Our laboratories and chip-assembly customers lift dies, wafer pieces and small wafers by hand, and scratch or drop too many of them.
We want to sell our own flat-tip wafer tweezers for this work.

1. **Work.** Silicon 0.28 to 0.78 mm thick, from small dies up to whole 76 mm wafers (0.38 mm thick, 4 g). Wafers are gripped by the outer 3 mm and carried flat or hanging.
2. **Access.** The edge to be lifted may stand only 0.2 mm above the bench. The strip we may touch on a die is 2 mm wide. The tips must open at least 4 mm.
3. **Hand.** Held like a pen in thin gloves, fingertips 50 to 55 mm behind the tip ends. Closing takes 1 to 2.5 N.
4. **Grip.** A 5 N pinch puts at least 0.8 N on the work. On a 76 mm wafer, the tip ends must not lift off below an 8 N pinch.
5. **Alignment.** Closed tips match sideways within 0.2 mm.
6. **Abuse.** An occasional 15 N squeeze, on a wafer or on nothing, must not change the opening.
7. **Size.** At rest, no more than 135 mm long, 12 mm wide and 10 mm high, to fit our cleaning baskets. No more than 16 g.
8. **Surroundings.** Pure water, isopropanol and acetone; samples taken off hotplates at 300 °C. Non-magnetic, nothing to flake off, and static must drain to the hand.
9. **Volume and cost.** 30,000 a year, at a factory cost of €6 or less.
10. **Maker.** A small pressing and grinding shop. It cannot roll or coin metal to a thinner gauge, and hand fitting must stay within a few minutes per tool.

The designer's answer:

**What the work asks of the tips**

A 76 mm wafer weighs 0.04 N, so its weight is no problem. Carrying it flat is harder: its centre is about 37 mm from the middle of the grip, which gives 0.04 × 37 = 1.5 N·mm. The tips must resist that over 2 to 3 mm of contact, so they have to lie flat on the silicon.

The other cases are:
- closing on nothing, at 1 to 2.5 N
- a firm 5 N pinch
- a rare 15 N squeeze

The tool therefore needs a soft spring, a stiff place for the fingers and a thin tip that doesn't curl. These pull against each other, and the layout has to separate them.

**Where the softness goes**

| Option | Result | Verdict |
|---|---|---|
| Two leaves, 1.2 mm thick throughout | (1.2/0.7)³ = 5 times as stiff at the root as 0.7 mm; closes at about 7 N | Fails the 2.5 N limit |
| Two leaves, 0.7 mm throughout | Closes lightly, but the finger section has a fifth of the stiffness, bows in under a pinch and turns the tip ends off the work | Rejected |
| Stiff arms on a separate spring | Works, but adds pieces and joints | Rejected on the €6 aim |
| One strip folded at the heel | A fold 0.1° out of square turns one leaf 0.2° against the other: 120 × tan 0.2° = 0.4 mm at the tips | Fails the 0.2 mm limit |
| Two like leaves, thinned locally and joined at the heel | Soft root, stiff fingers, one blank | Chosen |

Each leaf is 120 mm long. The last 20 mm is the heel, where the inner faces lie together. Ahead of it, 19 mm of spring is 0.7 mm thick. The outer face then ramps up on a 200 mm radius to a 1.2 mm finger section.

**Opening without the handles touching**

Straight leaves in a plain V would close along nearly their whole length. Any extra pinch would then pass from handle to handle and not to the tips.

Instead, each leaf leaves the heel at 2.5° and bends back by the blade, 30 mm from the tip, to lean in at 0.9°. The rest gap at the tips is 2 × (70 × tan 2.5° − 30 × tan 0.9°) = 5.2 mm. When the tips meet, the inner faces at the bow are still about 2.5 mm apart. The very ends touch first, with about 5° between the gripping faces, and a harder pinch closes that angle.

**Closing force and grip**

I treat a leaf as a cantilever from the heel's front edge, pressed 52 mm behind the tip.

- **Closing:** the tip moves about 1.6 mm per newton at the fingers, so 2.6 / 1.6 = 1.6 N.
- **Root stress at closing:** 1.6 N × 48 mm / 0.78 mm³ = about 100 MPa.
- **Share reaching the tips:** a force at the tip itself moves it about 4.5 mm per newton, so 1.6 / 4.5 = 0.36 of any further pinch arrives there.
- **Firm pinch:** (5 − 1.6) × 0.36 = 1.2 N on the work.

Force goes with the cube of thickness. A spring 10% too thick needs a third more force, so it is held to 0.02 mm.

**A thin end on a stiff blade**

The end must slip under an edge 0.2 mm up. A straight taper from 1.2 mm to 0.12 mm over the 26 mm blade would be only 0.20 mm thick at 2 mm from the end, and would curl off the work.

So the blade tapers to about 0.4 mm there, and only the last 2 mm is a wedge, running down to 0.12 mm. At 2 mm from the end this is about seven times as stiff.

The tip is half-round and 1.7 mm wide, inside the 2 mm strip on a die; the trade calls this pattern 2A. The blade widens to 4 mm at 28 mm from the end, and concave shoulders carry it out to the 9 mm handle.

**Steel that springs without hardening**

Hardened martensitic steel is magnetic. Unfilled plastic insulates, and common grades soften at 300 °C. Titanium would serve but costs more.

316L suits the solvents and conducts static. Annealed, it yields at roughly 220 MPa, below the 310 MPa or so of a 15 N squeeze. Hard-rolled strip yields at 900 to 1100 MPa, and no later step may anneal the spring. It stays bare, since a coating could flake.

**Making 60,000 leaves with one outline**

| Piece | Material | Process | What it asks of the shape |
|---|---|---|---|
| Leaf (2) | 316L strip, 1.2 mm, hard rolled | Blanked | One symmetrical outline, so the same leaf turned over makes the pair |
| | | Ground to thickness while flat | All thinning on the outer face; the inner face is the flat datum |
| | | Bowed in a press tool | Two shallow bends, 4.8 mm radius |
| Welded pair | – | Two spot welds | Flat lap of two equal 0.7 mm thicknesses |
| | | Belted, brushed, honed, passivated | Plain edges, no pockets |

The shop can't squeeze strip thinner, so the wheel does the thinning. At this volume a blanking tool pays, and one outline means one punch.

The weld nuggets are 3.5 mm across, 4 and 14.5 mm from the heel end. The front one stops 3.75 mm behind the spring's root, which keeps the softened metal out of the bend. Two spaced welds also stop the leaves swivelling.

**Edges in a gloved hand**

The handle's edges are bevelled at 55° from the flat. A 0.2 mm land is left square, because a bevel run out to the inner face would leave a knife edge against the glove. The bevel's upper edge is rounded to 0.4 mm and the blade's back edges to 0.1 mm.

**Bought parts**

None, apart from the strip.

**Order of assembly**

1. Deburr the leaves and finish their inner faces while these can be reached.
2. Lay one leaf in the jig, located by its tip and flanks.
3. Turn the second over onto it, heel on heel.
4. Make both welds and dress them flush.
5. Set the opening to a gauge.
6. Belt the bevel, and the rims of both tips together while they are held shut, so that they match.
7. Brush, hone the gripping faces, clean, passivate and inspect.

**Check against the brief**

| Need | Verdict |
|---|---|
| 1. Carry a 76 mm wafer, flat or hanging | To be tested; carrying it flat depends on how fully the tips bed down |
| 2. Under a 0.2 mm edge | Met: the first 0.5 mm of the tip is under 0.2 mm thick; it then lifts the edge |
| 2. 2 mm strip; 4 mm opening | Met: 1.7 mm wide, and 1.9 mm at 3 mm from the end; 5.2 mm |
| 3. Closing 1 to 2.5 N | Met by calculation: 1.5 N at 50 mm, 1.8 N at 55 mm |
| 3. Thin gloves | To be tested |
| 4. 0.8 N on the work | Met by calculation: 1.0 N with fingers at 55 mm, the worst place |
| 4. No lifting below 8 N | To be tested; estimated to hold to about 10 N |
| 5. Tips within 0.2 mm | To be tested; rims are ground together |
| 6. 15 N squeeze | Spring and blade met by calculation, with (15 − 1.6) × 0.36 = 4.8 N at the tips: (15 × 48 − 4.8 × 100) / 0.78 = about 310 MPa at the root, and 4.8 × 5 / 0.085 = about 280 MPa in the blade 5 mm from its end, against 900 MPa yield; the softened metal round the welds is to be tested |
| 7. Size and mass | Met: 120 × 10 × 8.5 mm; 2 × 0.81 cm³ × 8.0 g/cm³ = 13 g |
| 8. Solvents, 300 °C, static, flaking | Met by bare 316L, though static reaches the hand only through gloves that conduct |
| 8. Non-magnetic | To be tested on the strip, as cold work can leave a trace |
| 9. €6 at 30,000 a year | Not costed; served by one outline, two pieces, no bought parts |
| 10. Maker's limits | Thinning met by grinding; hand time to be tested |

I accept these trade-offs:
- Above about 10 N the slim tip ends start to lift.
- A hard object over 2 mm thick, nipped in the very ends at full force, can bend them.
- The narrow wedge where the leaves part and the spot-welded lap behind it are crevices and must be blown dry last.
- Hydrofluoric, hydrochloric and hot sulphuric acid attack the steel.
- A cracked weld or broken tip scraps the tool.

design.py (build123d, millimetres) builds the pieces and their assembly, and ends with product, the parts list, where each made piece names the folder of its shop programs. Its other words: bodies: what moves as one, the first standing still; joins: how the copies of a body hold; after: joints that move first; stops: copies that meet at the end of a range; order: each copy with the way it comes from, and how far; show: about six seconds of the product at work; stands: false if it is held, hung or bolted down; limbs: a latch, tab or flap that bends as part of its piece; yearly: how many are made in a year; spec: the ratings, loads, sizes and flows of such a product.

FILE: design.py
"""Flat-tip tweezers, pattern 2A: two like leaves of hard-rolled 316L, spot welded at the heel."""
from math import atan, degrees, radians, sqrt, tan

from build123d import *


# Outline of a leaf; x runs from the tip to the heel.
LENGTH = 120
HEEL_W = 10
SHOULDER_X, SHOULDER_W = 36.5, 9
NECK_X, NECK_W = 28, 4  # the blade runs into the shoulder arcs here
TIP_W = 1.7  # flat, round-ended tip of the 2A pattern

# Bow; the inner face of the heel is z = 0.
ROOT_X, SPLAY = 100, 2.5  # the leaves part here, each by this angle
BOW_X, TOE_IN = 30, 0.9  # the blades lean in again, so that the tips meet first
BEND_R = 4.8  # the least that hard strip takes, so that little springs back

# Thicknesses
STRIP_T = 1.2  # finger section
SPRING_T = 0.7  # spring and heel: 1.6 N on the finger section, 68 from the heel, closes the tips
TIP_T = 0.12  # slides under the edge of a wafer
NOSE_X, NOSE_T = 2, 0.4  # only this short wedge is thin, so that the tips don't curl off the work
TAPER_X = 26  # full thickness from here; the back is flat, not crowned toward thinner edges
RAMP_X, RAMP_R = 81, 200  # the spring runs out into the finger section
BLEND_R, NOSE_R = 50, 10  # crests of the outer face

# Edges
BEVEL = 55  # round the handle, from the flat
LAND = 0.2  # left square, so that the edge doesn't cut a glove
EDGE_R = 0.4
BLADE_R = 0.1  # round the blade's back and tip; its inner edges are only eased with a stone

HEEL_X = LENGTH - HEEL_W / 2
CREST_X = RAMP_X - sqrt(2 * RAMP_R * (STRIP_T - SPRING_T))
BOW_Z = (ROOT_X - BOW_X) * tan(radians(SPLAY))
TIP_Z = BOW_Z - BOW_X * tan(radians(TOE_IN))
MID_Z = BOW_Z + STRIP_T  # the plane between the leaves
CLOSE = degrees(atan(TIP_Z / ROOT_X))  # each leaf bends so far until the tips meet


def side(x, above=0):
    """(x, z) of a point above the leaf's inner face."""
    blade = TIP_Z + x * tan(radians(TOE_IN))
    handle = max(ROOT_X - x, 0) * tan(radians(SPLAY))
    return x, min(blade, handle) + above


def bevel_foot(x):
    """Where the bevel meets the land on the handle's +y edge."""
    narrowing = (HEEL_W - SHOULDER_W) * max(ROOT_X - x, 0) / (ROOT_X - SHOULDER_X)
    return Vector(x, (HEEL_W - narrowing) / 2, side(x, LAND)[1])


def outline():
    """The leaf, seen from above."""
    with BuildSketch() as plan:
        with BuildLine():
            blade = Line((TIP_W / 2, TIP_W / 2), (NECK_X, NECK_W / 2))
            shoulder = TangentArc(blade @ 1, (SHOULDER_X, SHOULDER_W / 2), tangent=blade % 1)
            Polyline(shoulder @ 1, (ROOT_X, HEEL_W / 2), (HEEL_X, HEEL_W / 2))
            mirror(about=Plane.XZ)
            ThreePointArc((TIP_W / 2, TIP_W / 2), (0, 0), (TIP_W / 2, -TIP_W / 2))
            ThreePointArc((HEEL_X, HEEL_W / 2), (LENGTH, 0), (HEEL_X, -HEEL_W / 2))
        make_face()
    return plan.sketch


def profile(past=0):
    """The leaf, seen from the side: finger section, blade, nose, heel, spring and ramp. It may run past both ends."""
    end_t = TIP_T - past * (NOSE_T - TIP_T) / NOSE_X
    with BuildSketch(Plane.XZ) as section:
        with BuildLine():
            Polyline(side(CREST_X, STRIP_T), side(BOW_X, STRIP_T), side(TAPER_X, STRIP_T), side(NOSE_X, NOSE_T),
                     side(-past, end_t), side(-past), side(BOW_X), side(ROOT_X), side(LENGTH + past),
                     side(LENGTH + past, SPRING_T), side(ROOT_X, SPRING_T), side(RAMP_X, SPRING_T))
            RadiusArc(side(RAMP_X, SPRING_T), side(CREST_X, STRIP_T), RAMP_R)
        make_face()
        for x, radius in ((NOSE_X, NOSE_R), (TAPER_X, BLEND_R), (BOW_X, BEND_R), (CREST_X, BLEND_R), (ROOT_X, BEND_R)):
            fillet(section.vertices().filter_by_position(Axis.X, x - 0.1, x + 0.1), radius)
    return section.sketch


def bevel_cut():
    """What the belt takes off both edges of the handle and round the heel."""
    root = bevel_foot(ROOT_X)
    with BuildSketch(Plane(root, x_dir=(0, 1, 0), z_dir=(1, 0, 0))) as belt:
        Rectangle(4 * STRIP_T, STRIP_T, align=(Align.CENTER, Align.MIN), rotation=-BEVEL)
    with BuildPart() as cut:
        for x in (BOW_X, HEEL_X):
            run = bevel_foot(x) - root
            extrude(belt.sketch, amount=run.length, dir=run.normalized())
        mirror(about=Plane.XZ)
        revolve(Pos(HEEL_X - ROOT_X) * belt.sketch, Axis((HEEL_X, 0, 0), (0, 0, -1)), 180)
    return cut.part


def back_edges(part, low, high):
    """Edges between the outer face and the faces whose normal rises by low to high."""
    back = part.faces().filter_by(lambda face: face.normal_at().Z > 0.9).edges()
    flanks = part.faces().filter_by(lambda face: low < face.normal_at().Z < high).edges()
    return [edge for edge in flanks if edge in back]


def make_leaf():
    section, plan, bevel = profile(), outline(), bevel_cut()
    with BuildPart() as leaf:
        extrude(section, amount=HEEL_W, both=True)
        extrude(plan, amount=2 * MID_Z, mode=Mode.INTERSECT)

        # The handle's bevel and the blade's flanks, blended into the outer face
        add(bevel, mode=Mode.SUBTRACT)
        fillet(back_edges(leaf, 0.1, 0.9), EDGE_R)
        fillet(back_edges(leaf, -0.1, 0.1), BLADE_R)
    return leaf.part


if __name__ == "__main__":
    leaf = make_leaf()
    assembly = Compound(children=[
        Location((0, 0, MID_Z)) * leaf,  # Leaf-1
        Location((0, 0, MID_Z), (180, 0, 0)) * leaf,  # Leaf-2
    ])

# A leaf bends along its whole spring; here all of it ahead of the heel turns about the root
FLEX = {"box": [[-1, -HEEL_W, -1], [ROOT_X, HEEL_W, 2 * MID_Z]], "range": [0, CLOSE]}

product = {
    "name": "Flat-tip tweezers, pattern 2A",
    "yearly": 30000,
    # The temper makes the spring and is never annealed out: a full pinch stresses the root to 330 MPa.
    "pieces": {"Leaf": {"folder": "leaf", "material": "stainless steel 316L", "finish": "satin stainless steel",
                        "temper": "hard rolled, EN 10088-2 1.4404 2H +CP900 (yield 900 to 1100 MPa)"}},
    "bodies": {"heel": ["Leaf-1", "Leaf-2"]},
    # Two resistance spot welds, nuggets 3.5 across, on the middle line 4 and 14.5 from the heel's end,
    # so that the metal they soften lies behind the spring's root; dressed flush
    "joins": [["Leaf-1", "Leaf-2", "weld"]],
    "limbs": [{"name": "lower leaf", "of": "Leaf-2", "at": [ROOT_X, 0, MID_Z - SPRING_T / 2], "axis": [0, 1, 0], **FLEX},
              {"name": "upper leaf", "of": "Leaf-1", "at": [ROOT_X, 0, MID_Z + SPRING_T / 2], "axis": [0, -1, 0], **FLEX,
               "after": {"lower leaf": CLOSE}}],  # both leaves close together, neither first
    # The tips meet. On a wafer they stay shut up to a pinch of 10 N; the finger sections meet at 18 N
    "stops": [{"joint": "upper leaf", "at": CLOSE, "between": ["upper leaf", "lower leaf"]}],
    # The welding jig locates both leaves by their tips and by the flanks of blade and heel.
    "order": [{"put": ["Leaf-2"]}, {"put": ["Leaf-1"], "from": [0, 0, 1], "travel": 10}],
    "show": [{"move": {"upper leaf": angle, "lower leaf": angle}, "seconds": 1.5} for angle in (CLOSE, 0, CLOSE, 0)],
    "stands": False,  # held in the hand
    "spec": {
        "size": [LENGTH, HEEL_W, round(2 * MID_Z, 1)],
        "grams": 13,
        "wafer": 76.2,  # the largest, carried flat or hanging; mostly dies and pieces of wafers
        "mates": [["Leaf-1", "2A tip on a wafer's edge", [TIP_W / 2, 0, MID_Z + TIP_Z], [0, 0, -1]],
                  ["Leaf-2", "2A tip on a wafer's edge", [TIP_W / 2, 0, MID_Z - TIP_Z], [0, 0, 1]]],
        "wetted": ["Leaf-1", "Leaf-2"],
        "meets": ["DI water", "isopropanol", "acetone"],
        "range_c": [20, 300],  # at the tips
        "loads": [{"joint": "upper leaf", "newtons": 5}],  # a firm pinch on the finger section: 1.2 N at the tips
    },
}
